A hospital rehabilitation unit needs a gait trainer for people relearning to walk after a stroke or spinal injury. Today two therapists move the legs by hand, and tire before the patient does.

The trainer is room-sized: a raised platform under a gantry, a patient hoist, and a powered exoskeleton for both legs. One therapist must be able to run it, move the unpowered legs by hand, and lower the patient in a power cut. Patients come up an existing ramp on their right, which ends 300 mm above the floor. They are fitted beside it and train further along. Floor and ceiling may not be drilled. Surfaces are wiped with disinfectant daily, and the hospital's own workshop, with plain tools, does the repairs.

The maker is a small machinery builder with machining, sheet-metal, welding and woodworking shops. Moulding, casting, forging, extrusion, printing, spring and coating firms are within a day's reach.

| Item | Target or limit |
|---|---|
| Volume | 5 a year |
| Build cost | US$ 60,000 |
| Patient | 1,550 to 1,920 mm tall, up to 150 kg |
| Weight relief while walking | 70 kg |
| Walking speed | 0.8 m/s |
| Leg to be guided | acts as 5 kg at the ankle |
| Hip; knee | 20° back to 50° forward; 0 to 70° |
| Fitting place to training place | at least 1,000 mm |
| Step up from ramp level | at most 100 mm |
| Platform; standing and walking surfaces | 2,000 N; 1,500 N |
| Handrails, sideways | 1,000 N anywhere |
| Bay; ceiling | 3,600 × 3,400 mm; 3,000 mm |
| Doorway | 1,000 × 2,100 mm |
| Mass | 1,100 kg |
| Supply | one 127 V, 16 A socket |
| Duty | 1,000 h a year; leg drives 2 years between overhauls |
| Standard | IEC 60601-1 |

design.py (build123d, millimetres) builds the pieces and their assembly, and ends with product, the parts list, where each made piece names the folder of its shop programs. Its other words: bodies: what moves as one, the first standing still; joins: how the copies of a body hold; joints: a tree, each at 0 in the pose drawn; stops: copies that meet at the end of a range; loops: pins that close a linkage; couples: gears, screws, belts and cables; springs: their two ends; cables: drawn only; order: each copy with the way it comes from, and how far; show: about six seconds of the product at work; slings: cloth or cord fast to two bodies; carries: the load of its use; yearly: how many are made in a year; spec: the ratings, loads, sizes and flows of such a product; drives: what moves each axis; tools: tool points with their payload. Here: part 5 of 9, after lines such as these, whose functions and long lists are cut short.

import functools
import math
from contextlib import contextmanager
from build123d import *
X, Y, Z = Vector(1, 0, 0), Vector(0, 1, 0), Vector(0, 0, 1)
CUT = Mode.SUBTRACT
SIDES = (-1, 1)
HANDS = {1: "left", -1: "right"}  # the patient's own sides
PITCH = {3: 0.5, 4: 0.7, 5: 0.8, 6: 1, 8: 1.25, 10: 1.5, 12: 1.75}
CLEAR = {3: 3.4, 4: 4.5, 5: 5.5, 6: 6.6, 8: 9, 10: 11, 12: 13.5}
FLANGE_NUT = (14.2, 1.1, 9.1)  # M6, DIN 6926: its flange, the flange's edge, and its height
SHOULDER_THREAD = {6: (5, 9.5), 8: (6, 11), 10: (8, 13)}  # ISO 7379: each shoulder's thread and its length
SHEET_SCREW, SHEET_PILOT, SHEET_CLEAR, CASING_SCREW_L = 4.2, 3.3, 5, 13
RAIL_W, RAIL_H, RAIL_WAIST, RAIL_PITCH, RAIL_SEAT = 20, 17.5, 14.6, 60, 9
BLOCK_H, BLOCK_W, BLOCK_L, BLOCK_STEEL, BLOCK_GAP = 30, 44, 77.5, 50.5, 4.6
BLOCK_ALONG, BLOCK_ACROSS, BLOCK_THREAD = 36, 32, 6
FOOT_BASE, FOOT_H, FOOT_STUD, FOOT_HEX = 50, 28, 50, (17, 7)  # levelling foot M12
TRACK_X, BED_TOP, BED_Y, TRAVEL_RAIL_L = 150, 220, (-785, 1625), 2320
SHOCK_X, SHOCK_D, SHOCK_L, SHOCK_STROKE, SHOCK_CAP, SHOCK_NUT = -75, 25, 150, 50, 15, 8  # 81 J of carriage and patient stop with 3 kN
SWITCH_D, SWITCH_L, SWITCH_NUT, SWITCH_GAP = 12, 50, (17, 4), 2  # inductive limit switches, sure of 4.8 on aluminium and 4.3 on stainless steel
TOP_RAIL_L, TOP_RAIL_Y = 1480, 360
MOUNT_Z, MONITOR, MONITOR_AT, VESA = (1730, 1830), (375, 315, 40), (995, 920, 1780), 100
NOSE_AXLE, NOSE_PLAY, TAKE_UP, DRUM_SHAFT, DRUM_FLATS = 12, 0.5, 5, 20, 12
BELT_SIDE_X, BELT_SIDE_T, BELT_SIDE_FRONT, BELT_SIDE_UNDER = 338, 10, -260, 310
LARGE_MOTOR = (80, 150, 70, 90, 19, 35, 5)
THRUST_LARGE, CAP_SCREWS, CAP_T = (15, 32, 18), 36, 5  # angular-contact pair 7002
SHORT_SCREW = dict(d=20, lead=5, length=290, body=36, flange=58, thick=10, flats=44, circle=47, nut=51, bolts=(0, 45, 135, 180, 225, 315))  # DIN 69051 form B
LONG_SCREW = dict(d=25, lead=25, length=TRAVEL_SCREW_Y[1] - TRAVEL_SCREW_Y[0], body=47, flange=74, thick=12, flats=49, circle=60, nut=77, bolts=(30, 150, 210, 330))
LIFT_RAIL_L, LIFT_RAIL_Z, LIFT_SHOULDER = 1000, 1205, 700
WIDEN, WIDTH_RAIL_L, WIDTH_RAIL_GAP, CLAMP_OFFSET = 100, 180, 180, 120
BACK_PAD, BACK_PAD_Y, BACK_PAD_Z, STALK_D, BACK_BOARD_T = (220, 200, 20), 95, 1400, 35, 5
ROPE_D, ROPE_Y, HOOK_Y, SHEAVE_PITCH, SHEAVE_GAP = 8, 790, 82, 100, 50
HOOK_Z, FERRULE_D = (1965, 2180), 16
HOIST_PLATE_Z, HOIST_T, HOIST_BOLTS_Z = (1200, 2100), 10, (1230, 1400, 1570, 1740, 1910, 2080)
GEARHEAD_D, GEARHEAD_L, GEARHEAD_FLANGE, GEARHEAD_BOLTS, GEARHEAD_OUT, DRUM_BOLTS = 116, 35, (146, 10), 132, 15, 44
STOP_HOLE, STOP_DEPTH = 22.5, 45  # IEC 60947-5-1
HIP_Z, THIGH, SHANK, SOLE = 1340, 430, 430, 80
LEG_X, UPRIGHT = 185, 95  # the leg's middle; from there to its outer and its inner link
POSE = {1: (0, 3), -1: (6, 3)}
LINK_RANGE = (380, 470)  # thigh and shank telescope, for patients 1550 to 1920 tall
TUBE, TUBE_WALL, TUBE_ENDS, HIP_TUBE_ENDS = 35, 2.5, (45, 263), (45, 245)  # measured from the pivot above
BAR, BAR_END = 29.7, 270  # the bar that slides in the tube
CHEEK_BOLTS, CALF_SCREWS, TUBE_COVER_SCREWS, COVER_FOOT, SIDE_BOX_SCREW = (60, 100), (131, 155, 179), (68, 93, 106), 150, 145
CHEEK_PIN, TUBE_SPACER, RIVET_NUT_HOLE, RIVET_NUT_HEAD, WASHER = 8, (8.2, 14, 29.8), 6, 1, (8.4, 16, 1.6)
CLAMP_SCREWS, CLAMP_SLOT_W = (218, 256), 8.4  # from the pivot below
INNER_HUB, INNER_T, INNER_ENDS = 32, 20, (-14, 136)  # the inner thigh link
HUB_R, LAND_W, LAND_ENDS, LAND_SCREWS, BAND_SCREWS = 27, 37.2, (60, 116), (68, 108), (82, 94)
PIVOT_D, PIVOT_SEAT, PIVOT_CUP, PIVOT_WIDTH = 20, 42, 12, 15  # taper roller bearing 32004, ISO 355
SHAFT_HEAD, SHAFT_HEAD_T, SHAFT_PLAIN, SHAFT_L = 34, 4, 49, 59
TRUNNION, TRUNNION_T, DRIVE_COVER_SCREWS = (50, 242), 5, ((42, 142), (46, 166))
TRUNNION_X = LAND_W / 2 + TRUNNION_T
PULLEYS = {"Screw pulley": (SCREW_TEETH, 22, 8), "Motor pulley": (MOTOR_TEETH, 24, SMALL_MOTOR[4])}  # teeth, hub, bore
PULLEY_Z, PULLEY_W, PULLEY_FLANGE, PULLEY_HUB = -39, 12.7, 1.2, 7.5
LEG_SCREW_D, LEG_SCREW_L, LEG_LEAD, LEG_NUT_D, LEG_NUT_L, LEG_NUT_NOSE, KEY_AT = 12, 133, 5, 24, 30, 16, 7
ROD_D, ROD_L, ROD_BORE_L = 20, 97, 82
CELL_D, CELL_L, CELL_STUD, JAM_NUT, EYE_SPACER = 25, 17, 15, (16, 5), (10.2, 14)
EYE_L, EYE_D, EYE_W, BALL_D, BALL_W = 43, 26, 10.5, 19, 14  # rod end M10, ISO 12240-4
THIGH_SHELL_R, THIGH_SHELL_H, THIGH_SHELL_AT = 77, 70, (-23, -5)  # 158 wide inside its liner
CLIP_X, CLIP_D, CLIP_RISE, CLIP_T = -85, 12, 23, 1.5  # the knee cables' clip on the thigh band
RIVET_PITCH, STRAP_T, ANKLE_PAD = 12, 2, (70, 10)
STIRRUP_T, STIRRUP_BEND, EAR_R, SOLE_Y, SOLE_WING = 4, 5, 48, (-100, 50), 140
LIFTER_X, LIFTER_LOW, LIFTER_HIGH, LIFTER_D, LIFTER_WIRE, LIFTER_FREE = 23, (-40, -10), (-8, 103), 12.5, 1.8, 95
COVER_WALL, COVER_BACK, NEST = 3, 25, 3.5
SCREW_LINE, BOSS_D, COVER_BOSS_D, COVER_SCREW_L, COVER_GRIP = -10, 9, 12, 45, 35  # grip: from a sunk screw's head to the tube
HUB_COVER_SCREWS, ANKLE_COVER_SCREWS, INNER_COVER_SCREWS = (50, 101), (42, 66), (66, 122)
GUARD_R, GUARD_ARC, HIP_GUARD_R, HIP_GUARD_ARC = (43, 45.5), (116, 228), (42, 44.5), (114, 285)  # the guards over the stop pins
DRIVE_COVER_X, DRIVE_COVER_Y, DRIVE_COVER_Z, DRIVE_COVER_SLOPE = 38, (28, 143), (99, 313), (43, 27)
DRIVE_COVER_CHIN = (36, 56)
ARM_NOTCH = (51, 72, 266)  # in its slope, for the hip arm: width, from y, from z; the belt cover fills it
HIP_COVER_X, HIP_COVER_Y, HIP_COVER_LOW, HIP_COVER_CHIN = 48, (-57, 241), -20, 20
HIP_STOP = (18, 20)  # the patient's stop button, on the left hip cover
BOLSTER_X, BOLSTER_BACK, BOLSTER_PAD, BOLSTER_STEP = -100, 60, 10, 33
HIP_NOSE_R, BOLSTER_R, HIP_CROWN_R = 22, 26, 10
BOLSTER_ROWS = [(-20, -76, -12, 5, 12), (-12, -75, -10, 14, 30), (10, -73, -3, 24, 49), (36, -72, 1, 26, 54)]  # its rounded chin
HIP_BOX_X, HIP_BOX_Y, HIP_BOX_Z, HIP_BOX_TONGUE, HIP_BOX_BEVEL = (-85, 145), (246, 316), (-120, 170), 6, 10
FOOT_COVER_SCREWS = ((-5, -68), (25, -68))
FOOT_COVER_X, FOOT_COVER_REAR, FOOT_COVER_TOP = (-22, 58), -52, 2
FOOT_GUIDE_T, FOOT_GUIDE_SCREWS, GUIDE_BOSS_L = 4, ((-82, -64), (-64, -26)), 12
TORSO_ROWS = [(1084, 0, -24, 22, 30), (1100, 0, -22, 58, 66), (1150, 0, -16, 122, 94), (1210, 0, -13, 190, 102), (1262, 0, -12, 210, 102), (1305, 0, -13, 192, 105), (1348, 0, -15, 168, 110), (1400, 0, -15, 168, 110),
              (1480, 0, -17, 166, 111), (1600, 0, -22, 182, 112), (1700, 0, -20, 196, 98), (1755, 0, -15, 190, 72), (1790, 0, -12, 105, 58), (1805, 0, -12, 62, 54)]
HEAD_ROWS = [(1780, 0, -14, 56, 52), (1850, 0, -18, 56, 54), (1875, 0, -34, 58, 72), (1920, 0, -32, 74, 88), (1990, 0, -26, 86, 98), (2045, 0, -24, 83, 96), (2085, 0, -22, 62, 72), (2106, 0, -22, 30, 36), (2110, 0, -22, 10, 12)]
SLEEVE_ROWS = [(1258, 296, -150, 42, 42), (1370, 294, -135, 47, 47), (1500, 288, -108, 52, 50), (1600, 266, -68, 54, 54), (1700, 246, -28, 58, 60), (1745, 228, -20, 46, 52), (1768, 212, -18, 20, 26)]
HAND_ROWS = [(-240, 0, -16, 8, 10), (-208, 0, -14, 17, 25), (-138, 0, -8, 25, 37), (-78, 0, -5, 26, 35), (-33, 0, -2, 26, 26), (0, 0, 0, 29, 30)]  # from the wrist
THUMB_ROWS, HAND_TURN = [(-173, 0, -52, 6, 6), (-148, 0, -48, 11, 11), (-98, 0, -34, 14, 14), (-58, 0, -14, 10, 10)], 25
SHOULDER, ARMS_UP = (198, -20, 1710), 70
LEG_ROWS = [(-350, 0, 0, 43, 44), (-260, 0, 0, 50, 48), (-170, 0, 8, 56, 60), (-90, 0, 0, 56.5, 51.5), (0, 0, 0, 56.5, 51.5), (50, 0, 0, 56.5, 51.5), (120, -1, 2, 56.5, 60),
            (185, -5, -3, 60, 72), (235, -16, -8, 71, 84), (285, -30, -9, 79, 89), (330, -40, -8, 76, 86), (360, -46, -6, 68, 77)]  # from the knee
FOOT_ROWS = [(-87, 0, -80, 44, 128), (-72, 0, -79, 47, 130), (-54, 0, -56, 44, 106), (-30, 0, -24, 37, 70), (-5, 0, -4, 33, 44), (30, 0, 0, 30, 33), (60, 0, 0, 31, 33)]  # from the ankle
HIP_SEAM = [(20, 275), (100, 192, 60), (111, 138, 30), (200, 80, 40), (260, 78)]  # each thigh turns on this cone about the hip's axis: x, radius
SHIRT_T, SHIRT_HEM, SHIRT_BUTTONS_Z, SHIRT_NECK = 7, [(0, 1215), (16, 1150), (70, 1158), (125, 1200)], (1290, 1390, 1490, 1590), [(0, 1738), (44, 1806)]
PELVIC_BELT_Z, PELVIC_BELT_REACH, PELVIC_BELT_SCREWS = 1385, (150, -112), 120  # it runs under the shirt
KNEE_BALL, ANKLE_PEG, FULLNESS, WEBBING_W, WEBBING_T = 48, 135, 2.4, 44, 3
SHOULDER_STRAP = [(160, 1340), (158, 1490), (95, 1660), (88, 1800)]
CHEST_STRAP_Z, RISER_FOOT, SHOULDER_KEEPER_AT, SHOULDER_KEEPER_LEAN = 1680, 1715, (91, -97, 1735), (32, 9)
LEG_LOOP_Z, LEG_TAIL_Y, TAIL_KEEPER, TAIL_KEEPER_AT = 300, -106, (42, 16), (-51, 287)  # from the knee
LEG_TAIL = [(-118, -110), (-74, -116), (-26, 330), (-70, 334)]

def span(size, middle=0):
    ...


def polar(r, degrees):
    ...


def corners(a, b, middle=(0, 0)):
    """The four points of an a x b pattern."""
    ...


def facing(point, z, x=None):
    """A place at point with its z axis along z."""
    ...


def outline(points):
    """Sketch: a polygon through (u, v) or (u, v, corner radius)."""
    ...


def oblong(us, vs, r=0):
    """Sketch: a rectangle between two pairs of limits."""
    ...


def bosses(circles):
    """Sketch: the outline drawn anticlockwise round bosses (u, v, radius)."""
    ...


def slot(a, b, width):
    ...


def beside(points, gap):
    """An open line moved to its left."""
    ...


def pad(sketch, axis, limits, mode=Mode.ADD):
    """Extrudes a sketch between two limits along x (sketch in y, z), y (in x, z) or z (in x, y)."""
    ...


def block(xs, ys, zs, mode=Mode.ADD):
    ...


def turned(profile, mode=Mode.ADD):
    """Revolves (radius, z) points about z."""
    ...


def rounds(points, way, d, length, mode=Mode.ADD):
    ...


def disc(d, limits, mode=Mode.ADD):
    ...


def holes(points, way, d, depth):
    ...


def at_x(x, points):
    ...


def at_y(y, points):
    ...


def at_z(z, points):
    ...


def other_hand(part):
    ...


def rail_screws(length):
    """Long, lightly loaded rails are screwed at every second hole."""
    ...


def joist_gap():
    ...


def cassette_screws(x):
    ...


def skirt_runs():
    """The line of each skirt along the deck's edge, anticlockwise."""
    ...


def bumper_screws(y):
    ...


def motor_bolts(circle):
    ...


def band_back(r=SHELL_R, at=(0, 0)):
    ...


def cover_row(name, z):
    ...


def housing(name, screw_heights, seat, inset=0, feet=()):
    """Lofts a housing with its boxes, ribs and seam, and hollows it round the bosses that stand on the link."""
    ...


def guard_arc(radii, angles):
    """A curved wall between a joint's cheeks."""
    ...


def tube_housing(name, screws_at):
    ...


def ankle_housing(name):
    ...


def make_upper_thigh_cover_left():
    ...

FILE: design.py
def make_lower_thigh_cover_left():
    name, half, web = "Lower thigh cover", (TUBE - 3) / 2, (42, 45)
    with BuildPart() as cover:
        housing(name, HUB_COVER_SCREWS, BAR / 2, NEST)
        pad(slot((0, CLAMP_SCREWS[0]), (0, BAR_END), 12), "x", (TUBE, UPRIGHT), CUT)  # way to the lower clamp screw
        guard_arc(GUARD_R, GUARD_ARC)
        block(span(2 * half), (-21, -18), (39.5, web[1]))
        block((-half, 0), (NEST + 1 - cover_row(name, web[0])[1], -18), web)
    return cover.part


def make_inner_thigh_cover_left():
    with BuildPart() as cover:
        housing("Inner thigh cover", INNER_COVER_SCREWS, INNER_T / 2)
    return cover.part


def make_upper_shank_cover_left():
    return tube_housing("Upper shank cover", TUBE_COVER_SCREWS)


def make_inner_shank_cover_left():
    return tube_housing("Inner shank cover", TUBE_COVER_SCREWS[1:])


def make_lower_shank_cover_left():
    return ankle_housing("Lower shank cover")


def make_inner_ankle_cover_left():
    return ankle_housing("Inner ankle cover")


def make_foot_cover_left():
    """A bracket that shields the lifter spring and the ankle's pivot, and carries a foot guide."""
    (near, far), rear, top, toe, floor = FOOT_COVER_X, FOOT_COVER_REAR, FOOT_COVER_TOP, SOLE_Y[0] + 2, 5 - SOLE
    edge = SOLE_WING - UPRIGHT - 1
    with BuildPart() as cover:
        pad(outline([(near, toe), (edge - 10, toe), (edge, toe + 14), (edge, rear), (near, rear)]), "z", (-SOLE, floor))
        loft([oblong(xs, (y, rear)).moved(Pos(0, 0, z)) for xs, y, z in (((-10, 36), toe + 6, floor), ((-2, 26), -68, -22))])  # tower
        pad(outline([(-70, -24), (rear, -24), (rear, top), (-76, top, 8), (-76, -16)]), "x", (-8, 36))  # its head
        pad(outline([(toe + 4, floor), (rear, floor), (rear, -14), (-72, -14, 6), (toe + 4, -60, 10)]), "x", (near, near + 11))  # cheek
        pad(outline([(near, floor), (edge, floor), (far, -26), (far, top), (30, top), (near, -30)]), "y", (rear - 5, rear))  # web
        pad(bosses([(rear + 8, -18, 8), (0, 0, 20), (rear + 8, top - 8, 8)]), "x", (far - COVER_WALL, far))  # shield over the pivot
        pad(oblong((rear, rear + 8), (-26, top)), "x", (far - COVER_WALL, far))
        rounds([(far, 0, 0)], X, 28, 8)
        rounds([(far, *LIFTER_LOW)], X, 16, 5)
        holes([(far - COVER_WALL, 0, 0)], X, 16, 12)  # ways for the keys
        holes([(far - COVER_WALL, *LIFTER_LOW)], X, 8, 12)
        for z in (-58, -40):  # gussets
            pad(outline([(24, rear - 2), (24, -76 - (-40 - z) / 2), (edge + (z - floor) / 4, rear - 5), (edge + (z - floor) / 4, rear - 2)]), "z", span(COVER_WALL, z))
        pad(outline([(2, -62, 2), (23, -62, 2), (19, -30, 2), (5, -30, 2)]), "y", (toe, rear), CUT)  # window
        block((7, 21), (toe, rear - 12), (-18, top), CUT)
        holes(at_z(-SOLE, FOOT_COVER_SCREWS), Z, SHEET_PILOT, 12)
        rounds(at_x(near, FOOT_GUIDE_SCREWS), -X, BOSS_D, GUIDE_BOSS_L)
        holes(at_x(near, FOOT_GUIDE_SCREWS), -X, SHEET_PILOT, GUIDE_BOSS_L)
    return cover.part


def make_foot_guide():
    """A curved fence that centres the shoe on its stirrup; the instep strap passes through its slot."""
    with BuildPart() as guide:
        pad(outline([(-118, -74, 4), (-72, -74, 4), (-50, -24, 60), (-46, 40, 7), (-62, 40, 7), (-72, -20, 80), (-94, -58, 12), (-118, -62, 5)]), "x", span(FOOT_GUIDE_T))
        pad(slot((-59, -2), (-55, 26), 4), "x", span(FOOT_GUIDE_T), CUT)
        holes(at_x(-FOOT_GUIDE_T / 2, FOOT_GUIDE_SCREWS), X, CLEAR[4], FOOT_GUIDE_T)
    return guide.part


def drive_bosses(points, half):
    """Bosses from a cover's two walls to the trunnion plates."""
    for s in SIDES:
        rounds(at_x(s * TRUNNION_X, points), X * s, BOSS_D, half - TRUNNION_X)
        holes(at_x(s * TRUNNION_X, points), X * s, CLEAR[4], half - TRUNNION_X)


def make_knee_drive_cover():
    (front, back), (low, top), (run, drop), w = DRIVE_COVER_Y, DRIVE_COVER_Z, DRIVE_COVER_SLOPE, COVER_WALL
    line = [(back - DRIVE_COVER_CHIN[0], low), (back, low + DRIVE_COVER_CHIN[1]), (back, top - drop), (back - run, top), (front, top)]
    with BuildPart() as cover:
        pad(outline([(front, low), *line]), "x", span(2 * DRIVE_COVER_X))
        chamfer([e for e in cover.edges() if e.center().Y > front + 30 and e.center().Z > low + 1 and abs(e.center().X) > 1], 2.5)
        inside = beside(line, w)
        pad(outline([(front, low), (inside[0][0], low), *inside]), "x", span(2 * (DRIVE_COVER_X - w)), CUT)
        block(span(2 * DRIVE_COVER_X), (front, band_back(THIGH_SHELL_R, THIGH_SHELL_AT) + CLIP_D + 5), (low, sum(BAND_SCREWS) / 2 + THIGH_SHELL_H / 2 + 3), CUT)  # room for the cuff and the cables
        block(span(ARM_NOTCH[0]), (ARM_NOTCH[1], back), (ARM_NOTCH[2], top), CUT)
        drive_bosses(DRIVE_COVER_SCREWS, DRIVE_COVER_X)
        for z in range(182, 262, 16):  # vents over the motor
            pad(slot((-18, z), (18, z), 4), "y", (back - w, back), CUT)
    return cover.part


def crowned(plan, zs, r, back=None):
    """An upright prism with its top edges rounded, but for the one at y = back."""
    prism = Solid.extrude(plan.moved(Pos(0, 0, zs[0])), Z * (zs[1] - zs[0]))
    return prism.fillet(r, [e for e in prism.edges().group_by(Axis.Z)[-1] if back is None or e.center().Y < back - 1])


def hip_cover(buttons):
    """Lies over the hip actuator; its round-nosed bolster steadies the patient's waist."""
    (front, back), low, top, w = HIP_COVER_Y, HIP_COVER_LOW, DRIVE_COVER_Y[1], COVER_WALL
    hood = lambda t: outline([(t - HIP_COVER_X, front + t, HIP_NOSE_R - t), (HIP_COVER_X - t, front + t, HIP_NOSE_R - t), (HIP_COVER_X - t, back), (t - HIP_COVER_X, back)])
    bolster = lambda t: oblong((BOLSTER_X + t, w - HIP_COVER_X + 1 - t), (front + t, BOLSTER_BACK - t), BOLSTER_R - t)
    with BuildPart() as cover:
        add(crowned(hood(0), (low, top), HIP_CROWN_R, back))
        pad(outline([(front, HIP_COVER_CHIN), (front, low), (-15, low)]), "x", span(2 * HIP_COVER_X), CUT)
        add(crowned(bolster(0), (BOLSTER_STEP, top - 2), 2 * HIP_CROWN_R - 4))
        add(figure(BOLSTER_ROWS, fullness=3))
        block((-HIP_COVER_X - 8, -HIP_COVER_X), (front + BOLSTER_R, BOLSTER_BACK - BOLSTER_R), (BOLSTER_STEP, top - HIP_CROWN_R))
        add(crowned(hood(w), (low, top - w), HIP_CROWN_R - w, back), mode=CUT)
        add(crowned(bolster(w), (BOLSTER_STEP + 2 * w, top - 2 - w), 2 * HIP_CROWN_R - 4 - w), mode=CUT)
        pad(oblong((front + BOLSTER_R + 4, BOLSTER_BACK - BOLSTER_R - 4), (BOLSTER_STEP + 20, top - 30), 8), "x", (-HIP_COVER_X - w, 0), CUT)  # lets the powder out
        drive_bosses([(v, u) for u, v in DRIVE_COVER_SCREWS], HIP_COVER_X)
        for place in buttons:
            holes([(*place, top)], -Z, STOP_HOLE, w)
    return cover.part


def make_hip_cover_left():
    return hip_cover([HIP_STOP])


def make_waist_pad():
    with BuildPart() as cushion:
        pad(oblong((HIP_COVER_Y[0] + BOLSTER_R - 4, BOLSTER_BACK - BOLSTER_R + 4), (BOLSTER_STEP + 2, DRIVE_COVER_Y[1] - 18), 20), "x", span(BOLSTER_PAD))
    return cushion.part


def make_side_box_left():
    (near, far), (front, back), (low, top), w = HIP_BOX_X, HIP_BOX_Y, HIP_BOX_Z, COVER_WALL
    line = [(near, low + 45), (near + 40, low), (far - 14, low), (far, low + 60), (far, top), (near, top)]
    rim = lambda gap, y: outline(beside(line[-1:] + line + line[:1], gap)[1:-1]).moved(Pos(0, y, 0) * Plane.XZ.location)
    fixing = [(SCREW_LINE, THIGH - SIDE_BOX_SCREW, -TUBE / 2)]
    with BuildPart() as box:
        loft([rim(HIP_BOX_BEVEL, front), rim(0, front + HIP_BOX_BEVEL), rim(0, back)], ruled=True)
        loft([rim(HIP_BOX_BEVEL + 1, front + w), rim(w, front + HIP_BOX_BEVEL + 1), rim(w, back)], ruled=True, mode=CUT)
        block(span(2 * DRIVE_COVER_X), (front, back), (-TUBE / 2, DRIVE_COVER_Y[1] - w), CUT)
        block(span(TUBE), (front + w, fixing[0][1] + 12), (-TUBE / 2 - HIP_BOX_TONGUE, -TUBE / 2))  # tongue under the hip beam
        for s in SIDES:  # ribs from the tongue to the floor
            pad(outline([(front + 2, -TUBE / 2), (front + 2, low + HIP_BOX_BEVEL), (front + HIP_BOX_BEVEL, low + 2), (fixing[0][1] - 6, low + 2), (fixing[0][1] - 6, -TUBE / 2)]), "x", span(w, s * (TUBE - w) / 2))
        block(span(10, SCREW_LINE), (front, back), (-TUBE / 2 - RIVET_NUT_HEAD, -TUBE / 2), CUT)  # way for the rivet nut's head
        holes(fixing, -Z, CLEAR[4], HIP_BOX_TONGUE)
        holes([(*fixing[0][:2], low)], Z, 10, w)  # way for the driver
    return box.part


def make_upper_thigh_cover_right():
    return other_hand(make_upper_thigh_cover_left())


def make_lower_thigh_cover_right():
    return other_hand(make_lower_thigh_cover_left())


def make_inner_thigh_cover_right():
    return other_hand(make_inner_thigh_cover_left())


def make_upper_shank_cover_right():
    return other_hand(make_upper_shank_cover_left())


def make_lower_shank_cover_right():
    return other_hand(make_lower_shank_cover_left())


def make_inner_shank_cover_right():
    return other_hand(make_inner_shank_cover_left())


def make_inner_ankle_cover_right():
    return other_hand(make_inner_ankle_cover_left())


def make_foot_cover_right():
    return other_hand(make_foot_cover_left())


def make_hip_cover_right():
    return other_hand(hip_cover([]))


def make_side_box_right():
    return other_hand(make_side_box_left())


# ---------------------------------------------------------------- mannequin and harness

def smooth_rows(rows, count=28):
    """Rows at even steps on curves that pass through the given ones without overshoot."""
    steps = [math.hypot(b[0] - a[0], max(abs(v - u) for u, v in zip(a[1:], b[1:]))) for a, b in zip(rows, rows[1:])]
    rates = [[(v - u) / h for u, v in zip(a, b)] for a, b, h in zip(rows, rows[1:], steps)]
    slopes = [rates[0], *([2 * p * q / (p + q) if p * q > 0 else 0 for p, q in zip(a, b)] for a, b in zip(rates, rates[1:])), rates[-1]]
    out = []
    for i in range(count):
        s, k = i * sum(steps) / (count - 1), 0
        while k < len(steps) - 1 and s > steps[k]:
            s, k = s - steps[k], k + 1
        t, h = s / steps[k], steps[k]
        out.append([(1 + 2 * t) * (1 - t) ** 2 * a + t * (1 - t) ** 2 * h * p + t * t * (3 - 2 * t) * b + t * t * (t - 1) * h * q for a, b, p, q in zip(rows[k], rows[k + 1], slopes[k], slopes[k + 1])])
    return out


def figure(rows, grown=0, fullness=2):
    """A smooth body lofted through oval sections."""
    bulge = lambda c: math.copysign(abs(c) ** (2 / fullness), c)
    ring = [polar(1, a) for a in range(45, 405, 15)]
    return Solid.make_loft([Wire([Edge.make_spline([Vector(x + (a + grown) * bulge(u), y + (b + grown) * bulge(v), z) for u, v in ring], periodic=True, parameters=list(range(len(ring) + 1)))])
                            for z, x, y, a, b in smooth_rows(rows)])


@functools.cache
def torso_form(grown=0):
    return figure(TORSO_ROWS, grown, FULLNESS)


def hip_cone(gap=0, beyond=False):
    """What lies inside the left hip's seam, or beyond it, about the x axis."""
    line = [(x + gap, r + gap, *rest) for x, r, *rest in HIP_SEAM]
    shut = [(line[-1][0], 300), (line[0][0], 300)] if beyond else [(line[-1][0], 0), (0, 0), (0, line[0][1])]
    return Solid.revolve(outline(line + shut).rotate(Axis.X, 90), 360, Axis.X)


def hip_relief(s):
    """The room in which a thigh swings."""
    room = hip_cone(beyond=True) & Solid.make_box(300, 600, 300, Plane((0, -300, -300)))
    add(room.moved(Pos(0, 0, HIP_Z) * Rot(0, 0, 90 - 90 * s)), mode=CUT)


def hip_socket():
    add(hip_cone(1).moved(Pos(-LEG_X, 0, THIGH)), mode=CUT)


def pelvic_loop(gap=0):
    """Sketch: the belt's way round the waist and the back board."""
    (w, front), back, board = PELVIC_BELT_REACH, BACK_PAD_Y + BACK_PAD[2] + BACK_BOARD_T, BACK_PAD[0] / 2 + 2
    ring = lambda t: bosses([(w - 100, front + 100, 100 + t), (board - 2, back - 2, 2 + t), (2 - board, back - 2, 2 + t), (100 - w, front + 100, 100 + t)])
    return (ring(STRAP_T + gap) - ring(0)).faces()[0]


def make_pelvic_belt():
    """Holds the pelvis against the back pad, and so the hips on their axis"""
    with BuildPart() as belt:
        pad(pelvic_loop(), "z", span(WEBBING_W, PELVIC_BELT_Z))
        holes([(x, BACK_PAD_Y, PELVIC_BELT_Z) for x in span(PELVIC_BELT_SCREWS)], Y, CLEAR[4], 40)
    return belt.part


def mirrored(half):
    return [(-x, z) for x, z in half[:0:-1]] + half


def make_mannequin_torso():
    x, y, z = SHOULDER
    with BuildPart() as torso:
        add(torso_form())
        for line in (mirrored(SHIRT_HEM + [(SHIRT_HEM[-1][0], 1110)]), mirrored(SHIRT_NECK)):  # the shirt's tails and its open neck
            add(Solid.extrude(outline(line).moved(Plane.XZ.offset(45).location), Y * -150) - torso_form(-SHIRT_T), mode=CUT)
        for height in SHIRT_BUTTONS_Z:
            _, _, middle, _, depth = min(smooth_rows(TORSO_ROWS, 200), key=lambda row: abs(row[0] - height))
            rounds([(0, middle - depth + 3, height)], -Y, 12, 6)
        pad(pelvic_loop(0.5), "z", span(WEBBING_W + 1, PELVIC_BELT_Z), CUT)
        rounds([(-x, y, z)], X, 76, 2 * x)
        rounds([(-x - 30, y, z)], X, 16, 2 * x + 60)  # shoulder pegs
        for s in SIDES:
            rounds([(s * (x + 24), y, z)], X * s, 24, 6)
            hip_relief(s)
        disc(40, (TORSO_ROWS[-1][0] - 40, TORSO_ROWS[-1][0]), CUT)
    return torso.part


def make_mannequin_head():
    neck = TORSO_ROWS[-1][0]
    with BuildPart() as head:
        add(figure(HEAD_ROWS))
        block(span(200), span(200), (HEAD_ROWS[0][0] - 1, neck), CUT)
        disc(40, (neck - 40, neck))
        add(figure([(1935, 0, -116, 14, 10), (1946, 0, -120, 18, 22), (1975, 0, -116, 11, 16), (2005, 0, -112, 7, 8)]))  # nose
        for s in SIDES:
            add(figure([(1945, s * 78, -12, 5, 6), (1965, s * 84, -10, 8, 13), (1992, s * 87, -8, 9, 16), (2008, s * 84, -8, 5, 7)]))  # ears
            pad(slot((s * 28, 1982), (s * 44, 1982), 12), "y", (-140, -104), CUT)  # eyes
        pad(slot((-16, 1906), (16, 1906), 12), "y", (-140, -102), CUT)  # mouth
    return head.part


def make_mannequin_arm_left():
    x, y, z = SHOULDER
    with BuildPart() as arm:
        add(figure(SLEEVE_ROWS))
        block((0, x + 0.2), span(400), (1400, 1800), CUT)
        holes([(x, y, z)], X, 16.2, 30)
        holes([(x + 23.8, y, z)], X, 24.2, 6.4)
    return arm.part


def make_mannequin_hand():
    tips, _, middle, _, _ = HAND_ROWS[0]
    with BuildPart() as hand:
        add(figure(HAND_ROWS))
        for y in (-13, 0, 13):  # fingers
            block(span(80), span(2, middle + y), (tips - 1, tips + 77), CUT)
        add(figure(THUMB_ROWS))
    return hand.part


def knee_sector(first, last, hub=0):
    """Sketch: the wedge that lets a joint of the mannequin fold, outside its hub."""
    wedge = outline([(0, 0), *[polar(900, first + k * (last - first) / 4) for k in range(5)]])
    return (wedge - Face(Wire.make_circle(hub))).faces()[0] if hub else wedge


def make_mannequin_thigh_left():
    with BuildPart() as thigh:
        add(figure(LEG_ROWS))
        pad(knee_sector(180, 406, KNEE_BALL), "x", span(300), CUT)
        hip_socket()
    return thigh.part


def make_mannequin_shank():
    with BuildPart() as shank:
        add(figure(LEG_ROWS))
        pad(knee_sector(-54, 180.5), "x", span(300), CUT)
        holes([(-100, 0, 0)], X, 2 * KNEE_BALL + 1, 200)
        disc(76, (LEG_ROWS[0][0], ANKLE_PEG + 3 - LINK_RANGE[0]), CUT)
    return shank.part


def make_mannequin_ankle():
    with BuildPart() as ankle:
        turned([(0, 16), (31, 16), (32, 60), (37.5, 90), (37.5, ANKLE_PEG), (0, ANKLE_PEG)])
        holes([(-50, 0, 0)], X, 71, 100)
        pad(knee_sector(-30, 62), "x", span(100), CUT)
        pad(knee_sector(148, 200), "x", span(100), CUT)
        disc(60, (60, ANKLE_PEG))
    return ankle.part


def make_mannequin_foot():
    with BuildPart() as foot:
        add(figure(FOOT_ROWS))
        pad(knee_sector(15, 172, 35), "x", span(100), CUT)
        block(span(100), (SOLE_Y[0] - 3, 100), (FOOT_ROWS[0][0], -SOLE), CUT)  # the ball of the foot lies ahead of the stirrup
        for x in (-24, -8, 8, 24):  # toes
            block(span(2, x), (-220, -174 + abs(x) / 2), (FOOT_ROWS[0][0], -40), CUT)
    return foot.part


def make_mannequin_arm_right():
    return other_hand(make_mannequin_arm_left())


def make_mannequin_thigh_right():
    return other_hand(make_mannequin_thigh_left())


def webbing(sketch, layer, ys):
    """Webbing that lies on the torso, seen from the front as the sketch."""
    with BuildPart() as strap:
        pad(sketch, "y", ys)
        add(torso_form(WEBBING_T * (layer + 1)), mode=Mode.INTERSECT)
        add(torso_form(WEBBING_T * layer), mode=CUT)
    return strap.part


def make_shoulder_strap_left():
    return webbing(outline(beside(SHOULDER_STRAP, -WEBBING_W / 2) + beside(SHOULDER_STRAP, WEBBING_W / 2)[::-1]), 0, span(400))


def make_chest_strap():
    return webbing(oblong(span(230), span(WEBBING_W, CHEST_STRAP_Z)), 1, (-200, -40))


def make_chest_buckle():
    return webbing((oblong(span(32), span(WEBBING_W + 14, CHEST_STRAP_Z), 4) - oblong(span(18), span(WEBBING_W, CHEST_STRAP_Z))).faces()[0], 2, (-200, -40))


def make_riser():
    """The back straps run up to a loop through the snap hook."""
    top = HOOK_Z[0] + 8
    with BuildPart() as riser:
        pad(outline([(-135, RISER_FOOT), (-75, RISER_FOOT), (0, top - 110), (75, RISER_FOOT), (135, RISER_FOOT), (20, top + 8), (-20, top + 8)]), "y", (HOOK_Y - 4 - WEBBING_T, HOOK_Y - 4))
        block(span(12), (HOOK_Y - 4, HOOK_Y + 4), (top + 1.4, top + 1.4 + WEBBING_T))
        block(span(40), (HOOK_Y + 4, HOOK_Y + 4 + WEBBING_T), (top - 30, top + 8))
        block(span(40), (HOOK_Y - 4, HOOK_Y + 4), (top - 30, top - 30 + WEBBING_T))
        for s in SIDES:
            block(span(30, s * 95), (0, HOOK_Y - 4), (RISER_FOOT, RISER_FOOT + WEBBING_T))
        add(torso_form(WEBBING_T), mode=CUT)
    return riser.part


def make_leg_strap_left():
    """A loop round the thigh, and its long tail."""
    with BuildPart() as strap:
        add(figure(LEG_ROWS, WEBBING_T))
        block((LEG_TAIL[-1][0], 100), span(300), (LEG_LOOP_Z, LEG_LOOP_Z + WEBBING_W), Mode.INTERSECT)
        pad(outline(LEG_TAIL), "y", (LEG_TAIL_Y, LEG_TAIL_Y + WEBBING_T))
        block((-60, -30), (-104, -20), (310, 330))
        add(figure(LEG_ROWS), mode=CUT)
        hip_socket()
    return strap.part


def hip_strap(side):
    knee = Pos(LEG_X, 0, HIP_Z) * Rot(-POSE[side][0], 0, 0) * Pos(0, 0, -THIGH)
    places = [Pos(149, -83, 1440) * Rot(0, 0, 48), Pos(147, -87, 1385) * Rot(0, 0, 44), Pos(143, -96, 1310) * Rot(0, 0, 20),
              *[knee * Pos(-48, LEG_TAIL_Y - WEBBING_T / 2, LEG_LOOP_Z + z) for z in (WEBBING_W, 0)]]
    with BuildPart() as strap:
        loft([oblong(span(WEBBING_W - 4), span(WEBBING_T)).moved(place) for place in places], ruled=True)
        add(torso_form(WEBBING_T), mode=CUT)
    return strap.part


def make_hip_strap_left():
    return hip_strap(1)


def make_hip_strap_right():
    return other_hand(hip_strap(-1))


def make_tail_keeper():
    w, h = TAIL_KEEPER
    with BuildPart() as keeper:
        block(span(w), (-STRAP_T, 0), span(h))
    return keeper.part


def make_shoulder_strap_right():
    return other_hand(make_shoulder_strap_left())


def make_leg_strap_right():
    return other_hand(make_leg_strap_left())


# ---------------------------------------------------------------- bill of materials

ALU, ALU_SHEET, STEEL, STAINLESS = "aluminium 6061-T6", "aluminium 5052-H32", "mild steel S235", "stainless steel 304"
WHITE, BLACK = "#f2f3f5 paint", "#1c1c1e paint"
PIECES = {}


def made(material, finish, *names, **more):
    for name in names:
        PIECES[name] = {"folder": name.lower().replace(" ", "_"), "material": material, "finish": finish, **more}


def bought(name, sold_as, material, finish, grams, threads=(), **more):
    PIECES[name] = {"bought": sold_as, "material": material, "finish": finish, "grams": grams, **({"threads": list(threads)} if threads else {}), **more}


def thread(male, d, points, way, length, pitch=None):
    return [{"male": male, "d": d, "pitch": pitch or PITCH[d], "from": list(p), "to": list(Vector(p) + way * length)} for p in points]


def both_hands(*names):
    return [f"{name} {hand}" for name in names for hand in HANDS.values()]


GUIDE = "profile rail and carriage 20, standard, cut to length, 17.8 kN"
bought("Rail block", GUIDE, "bearing steel", "ground steel", 300, thread(False, 5, at_z(BLOCK_H, corners(BLOCK_ALONG, BLOCK_ACROSS)), -Z, BLOCK_THREAD + 1))

made(STEEL, BLACK, "Portal sleeper", "Long sleeper", "Deck leg", "Bed leg", "Deck joist", "Landing joist", "Rail bed", "Cross plate", "Trench tray", "Handrail pad", "Post pad", "Rear beam", "Front beam", "Post", "Post flange",
     "Rear pillar bracket", "Front pillar bracket", "Rear beam bracket", "Front beam bracket", "Beam crush tube", "Bed pad", "Outrigger", "Outrigger plate")
made(STEEL, "#b9bcc0 paint", "Track beam", "Track crush tube", "Track pad")
made(ALU_SHEET, BLACK, *skirt_runs())
made("plywood", "plywood", "Landing panel", *both_hands("Front panel", "Rear panel"))
made("rubber", "#302e30 rubber", "Deck mat")
made("rubber", "#454344 rubber", "Landing mat")
made(ALU_SHEET, WHITE, "Front pillar casing", "Rear pillar casing", "Monitor pillar casing", "Rear beam casing", "Front beam casing", "Rear beam lid", "Front beam lid", "Canopy wing", "Canopy lid")
made(STAINLESS, "polished stainless steel", "Handrail foot", "Handrail post", "Handrail cap", "Handrail stem", "Handrail stud", "Side handrail", "Landing handrail", "Handrail end")
for name, length in (("Travel rail", TRAVEL_RAIL_L), ("Top rail", TOP_RAIL_L), ("Lift rail", LIFT_RAIL_L), ("Width rail", WIDTH_RAIL_L)):
    bought(name, GUIDE, "bearing steel", "ground steel", round(2.21 * length))
SCREEN = "LCD monitor 17 inch, 24 V, VESA 100"
bought("Monitor", SCREEN, "ABS", "black plastic", 2300, thread(False, 4, at_y(MONITOR[2] / 2, corners(VESA, VESA)), -Y, 10))
bought("Monitor screen", SCREEN, "PC", "#ece8cf plastic", 200)
bought("Monitor arm", "monitor wall arm, VESA 100, reach 470", "aluminium", WHITE, 1300)
PENDANT_UNIT = "pendant control station 24 V, raise, lower and stop"
bought("Pendant", PENDANT_UNIT, "ABS", "black plastic", 150)
bought("Pendant face", PENDANT_UNIT, "ABS", "#f2b90f plastic", 120)
bought("Grommet", "open grommet for a 25 mm hole, bore 19", "rubber", "black rubber", 4)

made(ALU, "aluminium", "Drive block", "Bearing cap", "End support", "Nut bracket", "Chassis", "Bearer", "Lift plate", "Yoke plate", "Carriage plate", "Yoke shelf", "Carriage shelf", "Float stop", "Beam spacer", "Hip slide", "Arm root",
     "Clamp sleeve", "Back stalk", "Back board", "Hoist plate", "Unloader stop", "Rod mount", "Sheave bar", "Preload bar", "Sheave hanger", "Drum", "Boom angle", "Boom plate", "Fairlead", "Trolley plate", "Rope keeper")
made("aluminium 6063-T6", "aluminium", "Slotted post")
made(ALU, WHITE, "Pelvis beam")
made(ALU_SHEET, WHITE, "Foot plate", "Column casing", "Column door", "Upper wing casing", "Lower wing casing", "Slot shutter")
made(STEEL, WHITE, "Column base", "Column top", "Column upright", "Column bracket", "Head beam", "Mast", "Mast cap")
made(ALU_SHEET, "aluminium", "Electrical panel")  # left bare, to earth and cool what it carries
made("hardened shaft steel", "ground steel", "Float rod", "Guide rod")
made("acetal (POM)", "white plastic", "Float sleeve")
made("spring steel", "zinc steel", "Float spring", "Unloader spring")
made("PA12", "white plastic", *both_hands("Upper head", "Lower head"))
made("PA12", "black plastic", "Head spine")
made("foam", "#9a9aa2 plastic", "Back pad")
made("FR4", "green plastic", "Amplifier board")
AXIS_MOTOR = "brushless servo motor 48 V 750 W, 80 mm flange, 3000 rpm, 2.4 N m, with multi-turn absolute encoder and 24 V spring brake of 4 N m"
bought("Axis motor", AXIS_MOTOR, "aluminium", "black paint", 2500)
bought("Axis motor rotor", AXIS_MOTOR, "steel", "bright steel", 800)

for stem, size, grams in (("Short", SHORT_SCREW, (720, 340)), ("Long", LONG_SCREW, (4700, 750))):
    unit = "ball screw and nut {d} x {lead}, thread {length} long, ends machined".format(**size)
    bought(f"{stem} screw", unit, "bearing steel", "bright steel", grams[0], thread(True, THRUST_LARGE[0], [(0, 0, -30)], Z, 13, 1) + thread(False, 8, [(0, 0, size["length"])] if size is SHORT_SCREW else [], -Z, 14))
    bought(f"{stem} ball nut", unit, "bearing steel", "grey steel", grams[1])
for ring, grams in (("outer", 40), ("inner", 20)):
    bought(f"Large thrust {ring}", "angular contact ball bearing pair 7002 DB, 15 x 32 x 18, sealed", "bearing steel", "bright steel", grams)
    bought(f"End bearing {ring}", "deep groove ball bearing 15 x 32 x 9, sealed", "bearing steel", "bright steel", grams // 2)
bought("Large lock nut", "bearing lock nut M15 x 1", "steel", "blackened steel", 22, thread(False, THRUST_LARGE[0], [(0, 0, 0)], Z, 10, 1))
bought("Circlip", "shaft circlip DIN 471 15 x 1, groove 14.3 x 1.1", "spring steel", "blackened steel", 0.7)
bought("Coupling", "clamp coupling 40 x 48, bores 19 and 12, 17 N m", "aluminium", "aluminium", 130)
SHOCK = "hydraulic shock absorber M25 x 1.5, stroke 50, 150 J"
bought("Shock absorber", SHOCK, "steel", "blackened steel", 440, thread(True, SHOCK_D, [(0, 0, SHOCK_CAP + SHOCK_STROKE)], Z, SHOCK_L, 1.5))
bought("Shock nut", "thin hexagon nut M25 x 1.5", "steel", "blackened steel", 24, thread(False, SHOCK_D, [(0, 0, 0)], Z, SHOCK_NUT, 1.5))
bought("Limit switch", "inductive proximity switch M12 x 1, flush, factor 1, 24 V, range 6 on steel and aluminium, 5.4 on stainless steel, opening contact", "stainless steel", "stainless steel", 25, thread(True, SWITCH_D, [(0, 0, 0)], -Z, SWITCH_L, 1))
bought("Switch nut", "thin hexagon nut M12 x 1", "brass", "nickel", 4, thread(False, SWITCH_D, [(0, 0, 0)], Z, SWITCH_NUT[1], 1))
bought("Safety edge", "pressure-sensitive safety edge 23 x 25, 252 long, ISO 13856-2, 24 V, two opening contacts, with carrier", "aluminium", "black rubber", 150)
bought("Safety bumper", "pressure-sensitive safety bumper 150 x 50, 700 long, overtravel 110, ISO 13856-3, 24 V, two opening contacts, with carrier", "aluminium", "black rubber", 900, thread(False, 5, bumper_screws(0), Y, 12))
WAY_COVER = "walk-on roll-up way cover, fabric band with aluminium slats, 416 wide, 1400 drawn out, 2 kN, in a spring cassette 220 x 220"
bought("Cover cassette", WAY_COVER, "aluminium", BLACK, 3100, [t for s in SIDES for t in thread(False, 6, cassette_screws(s * joist_gap() / 2), X * -s, 14)])
bought("Cover end bar", WAY_COVER, "aluminium", "aluminium", 300)
for name in ("Front way cover", "Rear way cover"):
    bought(name, WAY_COVER, "fabric", "#262528 fabric", 5200)
LEVELLING_FOOT = "swivel machine mount with M12 stud 50 long and 50 pad, 450 kg"
bought("Levelling stud", LEVELLING_FOOT, "steel", "zinc steel", 95, thread(True, 12, [(0, 0, FOOT_H)], Z, FOOT_STUD))
bought("Float bush", "wrapped bush 16 x 18 x 25, PTFE lined", "bronze", "bronze", 10)
bought("Guide bush", "wrapped bush 20 x 23 x 30, PTFE lined", "bronze", "bronze", 23)
bought("Star knob", "star grip 50 with M10 x 55 stud", "PA6", "black plastic", 70, thread(True, 10, [(0, 0, 0)], -Z, 55))
SHEAVE = "rope sheave 112 for 8 mm rope, with needle bearing 20 x 26 x 16 and hub sleeve, 16 kN"
bought("Sheave", SHEAVE, "aluminium", "aluminium", 400)
bought("Sheave hub", SHEAVE, "steel", "bright steel", 90)
bought("Load pin hub", SHEAVE, "steel", "bright steel", 90)
bought("Load pin", "strain-gauge load pin 12 x 80 with keeper slot, 5 kN, safe overload 12 kN", "stainless steel", "stainless steel", 150)
bought("Trolley mount", "centre-bonded rubber mount 30 x 10, flange 44, with steel sleeve and cap, 2 kN", "rubber", "black rubber", 35)
WINCH_MOTOR = AXIS_MOTOR + ", with hand release lever"
bought("Winch motor", WINCH_MOTOR, "aluminium", "black paint", 2600)
bought("Winch motor rotor", WINCH_MOTOR, "steel", "bright steel", 800)
RELEASE = "Bowden pull cable with T-handle and M22 panel bush"
bought("Release bush", RELEASE, "PA6", "black plastic", 10, thread(True, 22, [(0, 0, 0)], -Z, 20, 1.5))
bought("Release handle", RELEASE, "PA6", "red plastic", 25)
bought("Cable adjuster", "Bowden cable adjuster M6 x 30, slotted, with lock nut", "steel", "zinc steel", 9, thread(True, 6, [(0, 0, 0)], -Z, HOIST_T))
for name, unit, grams in (("Float damper", "hydraulic damper 22 x 8, stroke 300, 500 N s/m both ways, with bushed eyes", 450), ("Float sensor", "linear position sensor 18 x 8, stroke 300, 5 V, with bushed eyes", 150)):
    bought(name, unit, "steel", "black paint", grams)
    bought(f"{name} rod", unit, "steel", "chrome", grams // 3)
GEARHEAD = "strain wave gearbox size 32, 100 to 1, 333 N m at peak, 137 rated, crossed roller output flange, clamp coupling for an 80 mm servo motor"
bought("Gearhead", GEARHEAD, "steel", "aluminium", 2300, thread(False, 5, at_z(-GEARHEAD_L, motor_bolts(LARGE_MOTOR[3])), Z, 15))
bought("Gearhead input", GEARHEAD, "steel", "bright steel", 300)
bought("Gearhead output", GEARHEAD, "steel", "bright steel", 400, thread(False, 8, at_z(GEARHEAD_OUT, motor_bolts(DRUM_BOLTS)), -Z, 11))
bought("Hook", "swivel snap hook with thimble and ferrule, 22 kN", "stainless steel", "stainless steel", 320)
for name, sold_as, finish, grams in (
        ("Servo drive", "servo drive 48 V, 20 A, 40 A peak, CANopen, with brake output, safe torque off and 5 ohm dynamic brake", "dark grey paint", 450),
        ("Computer", "fanless industrial computer 24 V 40 W", "dark grey paint", 1400), ("Motion controller", "real-time motion controller 24 V, CANopen, 16 analogue inputs", "grey paint", 400),
        ("Safety relay", "safety relay 24 V, two channels", "yellow plastic", 200), ("Contactor", "DC contactor 48 V 150 A, 24 V coil", "grey plastic", 450),
        ("Drive supply", "enclosed medical power supply 48 V 1500 W, 32 A, adjustable, with constant-current limit for battery charging", "aluminium", 2600), ("Logic supply", "enclosed DC/DC converter 48 to 24 V 200 W, 8.4 A", "aluminium", 600),
        ("Buffer battery", "LiFePO4 battery pack 48 V 7.5 Ah, 120 A, 240 A peak, 15 cells in series, charge to 30 A, with fuse, protection board, thermistor and remote switch", "black plastic", 4200),
        ("Braking resistor", "shunt regulator with braking resistor 54 V 200 W", "aluminium", 300), ("Leg junction box", "junction box with keyed sockets for two motors, four sensors and a stop button", "grey plastic", 200),
        ("Inlet box", "mains inlet box 127 V 16 A, IP54, with C20 inlet, switch, breaker, 30 mA residual-current device, filter and earth stud", "dark grey paint", 900), ("Terminal rail", "fused distribution terminal strip for 48 V, 24 V, CAN and earth", "grey plastic", 900),
        ("Transformer", "toroidal medical isolation transformer 127 V 2000 VA, potted, with thermal fuse and inrush limiter", "black plastic", 14000), ("Status display", "LCD status display 4 inch, 24 V", "#7c8196 plastic", 90)):
    bought(name, sold_as, "ABS" if "plastic" in finish else "aluminium", finish, grams)
bought("Cable gland", "split multi-cable gland with cord grip for a 60 mm hole", "rubber", "black rubber", 60)
bought("Earth lug", "insulated ring terminal M5 for 4 mm2", "brass", "nickel", 2)
bought("Chain end", "energy chain 18 x 50 inside, bend radius 75, 950 long, with two end brackets and strain relief", "PA6", "black plastic", 30)
STOP_BUTTON = "mushroom emergency stop 22 mm, twist release, two opening contacts"
bought("Stop button", STOP_BUTTON, "PA6", "red plastic", 54, thread(True, 22, [(0, 0, 0)], -Z, 45, 1.5))
bought("Stop button nut", "panel ring nut M22 x 1.5", "PA6", "grey plastic", 4, thread(False, 22, [(0, 0, 0)], Z, 6, 1.5))
PIECES["Standoff"] = {"bought": "STANDOFF M3x10"}

made(ALU, "aluminium", "Barrel", "Motor plate", "Joint hub", "Hip cheek", "Knee cheek", "Inner cheek", "Trunnion plate", "Link tube", "Hip tube", "Inner thigh link", "Ankle bar", "Tube spacer")
made(ALU_SHEET, "aluminium", "Thigh band", "Ankle band")
made(STAINLESS, "stainless steel", "Calf band")
made("acetal (POM)", "white plastic", "Rod gland", "Key shoe")
made("stainless steel 303", "stainless steel", "Stop pin", "Eye spacer")
made("stainless steel 303", "stainless steel", "Push rod", threads=thread(False, LEG_NUT_NOSE, [(0, 0, 0)], Z, 10, 1) + thread(False, 10, [(0, 0, ROD_L)], -Z, ROD_L - ROD_BORE_L))
made("stainless steel 303", "stainless steel", "Pivot shaft", threads=thread(True, PIVOT_D, [(0, 0, -SHAFT_L)], Z, SHAFT_L - SHAFT_PLAIN, 1))
made(ALU_SHEET, WHITE, "Stirrup")
made("spring steel", "zinc steel", "Lifter spring")
made("foam", "#9a9aa2 plastic", "Cuff liner", "Waist pad", "Ankle pad")
made("FR4", "green plastic", "Encoder board")
made("PA12", "white plastic", "Belt cover", "Encoder arm", "Knee drive cover", *both_hands("Upper thigh cover", "Lower thigh cover", "Inner thigh cover", "Upper shank cover", "Lower shank cover", "Foot cover", "Hip cover"))
made("PETG", "white plastic", *both_hands("Side box"))
LEG_MOTOR = "brushless servo motor 48 V 250 W, 60 mm flange, 5000 rpm, 0.48 N m, three times that at peak, with encoder"
bought("Leg motor", LEG_MOTOR, "aluminium", "black paint", 750)
bought("Leg motor rotor", LEG_MOTOR, "steel", "bright steel", 250)
LEG_BALL_SCREW = f"ball screw and nut 12 x 5, thread {LEG_SCREW_L} long, 6 kN"
bought("Leg screw", LEG_BALL_SCREW, "bearing steel", "bright steel", 130, thread(True, 10, [(0, 0, -25)], Z, 10, 0.75))
bought("Leg ball nut", LEG_BALL_SCREW, "bearing steel", "grey steel", 80, thread(True, LEG_NUT_NOSE, [(0, 0, LEG_NUT_L)], Z, 8, 1) + thread(False, 3, [(0, 0.5 - LEG_NUT_D / 2, KEY_AT)], Y, 5.4))
for ring, grams in (("outer", 26), ("inner", 12)):
    bought(f"Small thrust {ring}", "angular contact ball bearing pair 7000 DB, 10 x 26 x 16, sealed", "bearing steel", "bright steel", grams)
for ring, grams in (("cup", 35), ("cone", 65)):
    bought(f"Pivot {ring}", "taper roller bearing 32004, 20 x 42 x 15, with a lip seal on its cone", "bearing steel", "bright steel", grams)
bought("Small lock nut", "bearing lock nut M10 x 0.75", "steel", "blackened steel", 9, thread(False, 10, [(0, 0, 0)], Z, 8, 0.75))
bought("Pivot nut", "bearing lock nut KM4, M20 x 1, self-locking", "steel", "blackened steel", 19, thread(False, PIVOT_D, [(0, 0, 0)], Z, 6, 1))
bought("Load cell", "in-line load cell 3 kN, M10 studs", "stainless steel", "stainless steel", 80, thread(True, 10, [(0, 0, 0)], -Z, CELL_STUD) + thread(True, 10, [(0, 0, CELL_L)], Z, CELL_STUD))
ROD_END = "spherical rod end SI10 T/K, M10 female, bore 10"
bought("Rod end", ROD_END, "zinc steel", "zinc steel", 55, thread(False, 10, [(0, 0, -EYE_L)], Z, 20))
bought("Rod end ball", ROD_END, "bearing steel", "chrome", 17)
for (name, (teeth, hub, bore)), grams in zip(PULLEYS.items(), (58, 15)):
    bought(name, f"timing pulley HTD 3M, {teeth} teeth, 9 mm belt, bore {bore}", "aluminium 6061", "aluminium", grams, thread(False, 4, [(bore / 2, 0, (PULLEY_W + PULLEY_HUB) / 2)], X, (hub - bore) / 2))
bought("Belt", "timing belt round-tooth 3 mm, 9 wide, endless, 213 long, 71 teeth", "rubber", "black rubber", 4, flexible=True)
bought("Rod wiper", "rod wiper 20 x 25 x 3", "rubber NBR", "black rubber", 1)
bought("Trunnion bush", "flanged composite bush 8 x 10 x 5.5, flange 15", "bronze", "bronze", 2)
bought("Knee bush", "flanged composite bush 10 x 12 x 7, flange 18", "bronze", "bronze", 3)
bought("Ankle bush", "flanged composite bush 14 x 16 x 12, flange 22", "bronze", "bronze", 6)
bought("Magnet", "ring magnet 6 x 2 x 3, magnetised across, neodymium", "steel", "nickel", 0.6)
bought("Cable clip", "nylon P-clip 12, M4", "PA6", "white plastic", 1)
for name, d, length, grams in (("Trunnion screw", 8, 10, 11), ("Cheek pin", CHEEK_PIN, 50, 27), ("Knee pin", 10, 50, 45), ("Lifter post", 6, 16, 7)):
    m, engaged = SHOULDER_THREAD[d]
    bought(name, f"shoulder screw {d} x {length}, M{m}, ISO 7379, 12.9", "steel", "blackened steel", grams, thread(True, m, [(0, 0, 0)], -Z, engaged))
bought("Nut M6", "nylon-insert flange lock nut M6, class 8, zinc plated, DIN 6926", "steel", "zinc steel", 4.5, thread(False, 6, [(0, 0, 0)], Z, FLANGE_NUT[2]))
bought("Encoder plug", "circular connector M8, 4 poles, panel socket with plug", "brass", "nickel", 18)
bought("Rivet nut", "blind rivet nut M4, flat head, sheet 0.5-3, steel", "zinc steel", "zinc steel", 1.4, thread(False, 4, [(0, 0, -5.5)], -Z, 4.5))
bought("Compression limiter", "knurled compression limiter M5 x 5, outside 8", "brass", "brass", 1.1)
bought("Ankle stop", "hardened dowel pin 6 m6 x 20, steel, ISO 8734", "hardened steel, 60 HRC", "ground steel", 4.4)
bought("Cuff strap", "hook-and-loop strap 25 x 700", "fabric", "#8d8f96 fabric", 12)
PIECES.update({"Set screw": {"bought": "ISO4026 M4x5"}, "Shaft pin": {"bought": "ISO2338 3x10"}, "Hub dowel": {"bought": "ISO2338 6x45"},
               "Clamp washer": {"bought": "ISO7089 M8"}, "Stirrup rivet": {"bought": "RIVET 4x6"}, "Jam nut": {"bought": "ISO4035 M10"}})

MANNEQUIN, SKIN_TONE, PYJAMAS = "jointed display mannequin 1730 tall, in pyjamas", "#d98a68 plastic", "#c3c8de fabric"
for names, finish, grams in ((["Mannequin torso"], PYJAMAS, 4500), (["Mannequin head"], SKIN_TONE, 900), (both_hands("Mannequin arm"), PYJAMAS, 700), (["Mannequin hand"], SKIN_TONE, 200),
                             (both_hands("Mannequin thigh"), PYJAMAS, 1000), (["Mannequin shank"], PYJAMAS, 600), (["Mannequin ankle"], SKIN_TONE, 100), (["Mannequin foot"], SKIN_TONE, 350)):
    for name in names:
        bought(name, MANNEQUIN, "ABS", finish, grams, prop=True)
HARNESS, ORANGE, GREY = "full-body harness, 44 mm polyester webbing, 150 kg", "#ff5a1f fabric", "#85868f fabric"
for names, finish, grams in ((both_hands("Shoulder strap"), ORANGE, 120), (["Riser"], ORANGE, 100), (["Chest strap"], GREY, 40), (["Chest buckle"], "chrome", 22), (both_hands("Leg strap"), GREY, 90),
                             (both_hands("Hip strap"), ORANGE, 30), (["Tail keeper"], "#1c1c1e fabric", 3)):
    for name in names:
        bought(name, HARNESS, "steel" if finish == "chrome" else "fabric", finish, grams)

made(STEEL, BLACK, "Portal sleeper end", "Landing sleeper", "Splice plate", "Sleeper cap", "Foot bush", "Cross joist", "Cover ledge", "Shock lug", "Switch tab")
made("aluminium 6063-T6", "#55545a paint", "Trench trim")
made(ALU_SHEET, WHITE, "Rear corner casing")
made(ALU, "aluminium", "Boom stop")
made(STAINLESS, "stainless steel", "Pin keeper")
made("stainless steel 303", "stainless steel", "Ankle sleeve", "Lifter peg")
made("ABS", "white plastic", "Thigh shell")
made("foam", "#9a9aa2 plastic", "Thigh liner")
made("PA12", "white plastic", "Hip guard")
made(ALU_SHEET, WHITE, "Cover strip")
made(STEEL, BLACK, "Landing gusset")
made("plywood", "plywood", "Butt strap")
made(STEEL, "#b9bcc0 paint", "Track cap", "Wing standoff")
made(STEEL, WHITE, "Column foot")
made(ALU_SHEET, WHITE, "Column roof", "Slot end plate")
made(ALU, "aluminium", "Column spacer")
made("aluminium 6063-T6", BLACK, "Toe guard")
made("PA12", "white plastic", "Ferrule guide", "Drum shroud", "Inlet hood")
made("ABS", "white plastic", "Pillar plinth")
made("rubber", "#b4b5b8 rubber", "Stirrup tread", "Plate runner")
made(ALU_SHEET, WHITE, "Front pillar side", "Rear pillar side", "Monitor pillar side", "Slot lip", "Upper column casing", "Column shoulder", "Column plate")
made(ALU_SHEET, "aluminium", "Canopy cleat", "Boom apron")
made(STEEL, WHITE, "Facet bracket")
made(ALU, BLACK, "Belt bearer", "Belt side")
made(ALU, "aluminium", "Board ledge", "Beam cleat", "Nose bar")
made("aluminium 6063-T6", "aluminium", "Belt post", "Boom beam")
made("plywood", "plywood", "Running board")
made("PA12", "white plastic", *both_hands("Inner shank cover", "Inner ankle cover"))
made(ALU_SHEET, "aluminium", "Foot guide")
bought("Pelvic belt", "pelvic belt, 44 mm polyester webbing, with side-release buckle and two eyelets", "fabric", GREY, 140, flexible=True)
bought("Walking belt", "treadmill belt 640 x 2, endless, 1590 long, low-friction back", "rubber", "black rubber", 2300, flexible=True)
IDLER = "steel conveyor roller 30 x 650, crowned, on ball bearings, axle 12 cross-tapped M5"
bought("Nose roller", IDLER, "steel", "zinc steel", 1100)
bought("Nose axle", IDLER, "steel", "bright steel", 620, thread(False, 5, [(x, -NOSE_AXLE / 2, 0) for x in span(2 * BELT_SIDE_X + BELT_SIDE_T)], Y, NOSE_AXLE))
BELT_MOTOR = "geared brushless drum motor 48 V 200 W, 60 x 650, 300 rpm, 6 N m, 15 at peak, with encoder"
bought("Drum motor", BELT_MOTOR, "steel", "bright steel", 1700, [t for s in SIDES for t in thread(False, 8, [(s * (BELT_SIDE_X + BELT_SIDE_T - 1), 0, 0)], X * -s, 20)])
bought("Drum motor shell", BELT_MOTOR, "steel", "zinc steel", 3000)
bought("Slot nut", "T-slot nut M5 for slot 10, 20 long", "steel", "zinc steel", 18, thread(False, 5, [(0, 0, -1)], -Z, 9.5))
bought("Corner bracket", "die-cast corner bracket 45 x 45 for T-slot extrusion", "aluminium", "aluminium", 70)
bought("Boom duct", "slotted wiring duct 40 x 30, cut 400 long", "PVC", "grey plastic", 90)


# ---------------------------------------------------------------- assembly bookkeeping

PLACES, BODIES, ORDER, JOINS = {}, {"frame": []}, [], []
JOINTS, STOPS, LOOPS, COUPLES, DRIVES, SPRINGS, SLINGS, CABLES, TOOLS, NAMED = [], [], [], [], [], [], [], [], [], {}
NOW = {"body": "frame", "frame": Location(), "steps": ORDER}


def on(body, frame=Location()):
    """What follows belongs to this body, and is placed in this frame."""
    NOW.update(body=body, frame=frame)


def spot(point, frame=None):
    return [round(v, 4) for v in ((NOW["frame"] if frame is None else frame) * Pos(*point)).position]


def heading(way, frame=None):
    frame = NOW["frame"] if frame is None else frame
    return [round(v, 6) for v in (frame * Pos(*way)).position - frame.position]


def copy_of(piece, place=Location()):
    PLACES.setdefault(piece, []).append(NOW["frame"] * place)
    name = f"{piece}-{len(PLACES[piece])}"
    BODIES.setdefault(NOW["body"], []).append(name)
    return name


def step(names, way=None, travel=60, **more):
    NOW["steps"].append({"put": list(names), **({"from": heading(way), "travel": travel} if way is not None else {}), **more})
    return names


def put(piece, place=Location(), way=None, travel=60, **more):
    return step([copy_of(piece, place)], way, travel, **more)[0]


def put_all(piece, places, way=None, travel=60):
    return step([copy_of(piece, place) for place in places], way, travel)


def join(how, first, *others):
    JOINS.extend([first, other, how] for other in others)
    return first


def screws(d, length, points, way, kind="Cap screw"):
    """Screws whose heads bear at points and look along way."""
    size = f"{d}x{length}" if kind == "Tapping screw" else f"M{d}x{length}"
    standard = {"Cap screw": "ISO4762", "Button screw": "ISO7380", "Tapping screw": "TAPPING"}[kind]
    PIECES[f"{kind} {size}"] = {"bought": f"{standard} {size}", **({"finish": WHITE} if length == CASING_SCREW_L else {})}
    return put_all(f"{kind} {size}", [facing(p, way) for p in points], way, length + 5)


def sheet_screws(points, way, length=CASING_SCREW_L):
    return screws(SHEET_SCREW, length, points, way, "Tapping screw")


def nuts(m, points, way):
    PIECES.setdefault(f"Nut M{m}", {"bought": f"ISO10511 M{m}"})
    return put_all(f"Nut M{m}", [facing(p, way) for p in points], way, 25)


@contextmanager
def bench(name, way=None, travel=100, **arrival):
    """Builds a group aside, then brings it in."""
    outer, inner, arrival = NOW["steps"], [], arrival or {"from": heading(way), "travel": travel}
    NOW["steps"] = inner
    yield
    NOW["steps"] = outer
    outer += [{"group": name, "steps": inner}, {"put": ["@" + name], **arrival}]


def joint(name, kind, parent, child, point, axis, limits=None, **more):
    JOINTS.append({"name": name, "type": kind, "on": parent, "moves": child, "at": spot(point), "axis": heading(axis), **({"range": list(limits)} if limits else {}), **more})


def fit_guide(piece, length, place, runners):
    """A profile rail with its blocks: (body, place along the rail)."""
    body, frame = NOW["body"], NOW["frame"]
    on(body, frame * place)
    names = [copy_of(piece)]
    for rider, along in runners:
        on(rider, frame * place)
        names.append(copy_of("Rail block", Pos(along, 0, 0)))
    on(body, frame * place)
    step(names[:1], Z)
    screws(5, 16, [(x, 0, RAIL_SEAT) for x in rail_screws(length)], Z)
    for name, (_, along) in zip(names[1:], runners):
        step([name], X, length / 2 - along + BLOCK_L / 2 + 2)
    on(body, frame)


# ---------------------------------------------------------------- assembly of deck and gantry

def weld(piece, place, way, *onto, travel=60):
    return join("weld", put(piece, place, way, travel), *onto)
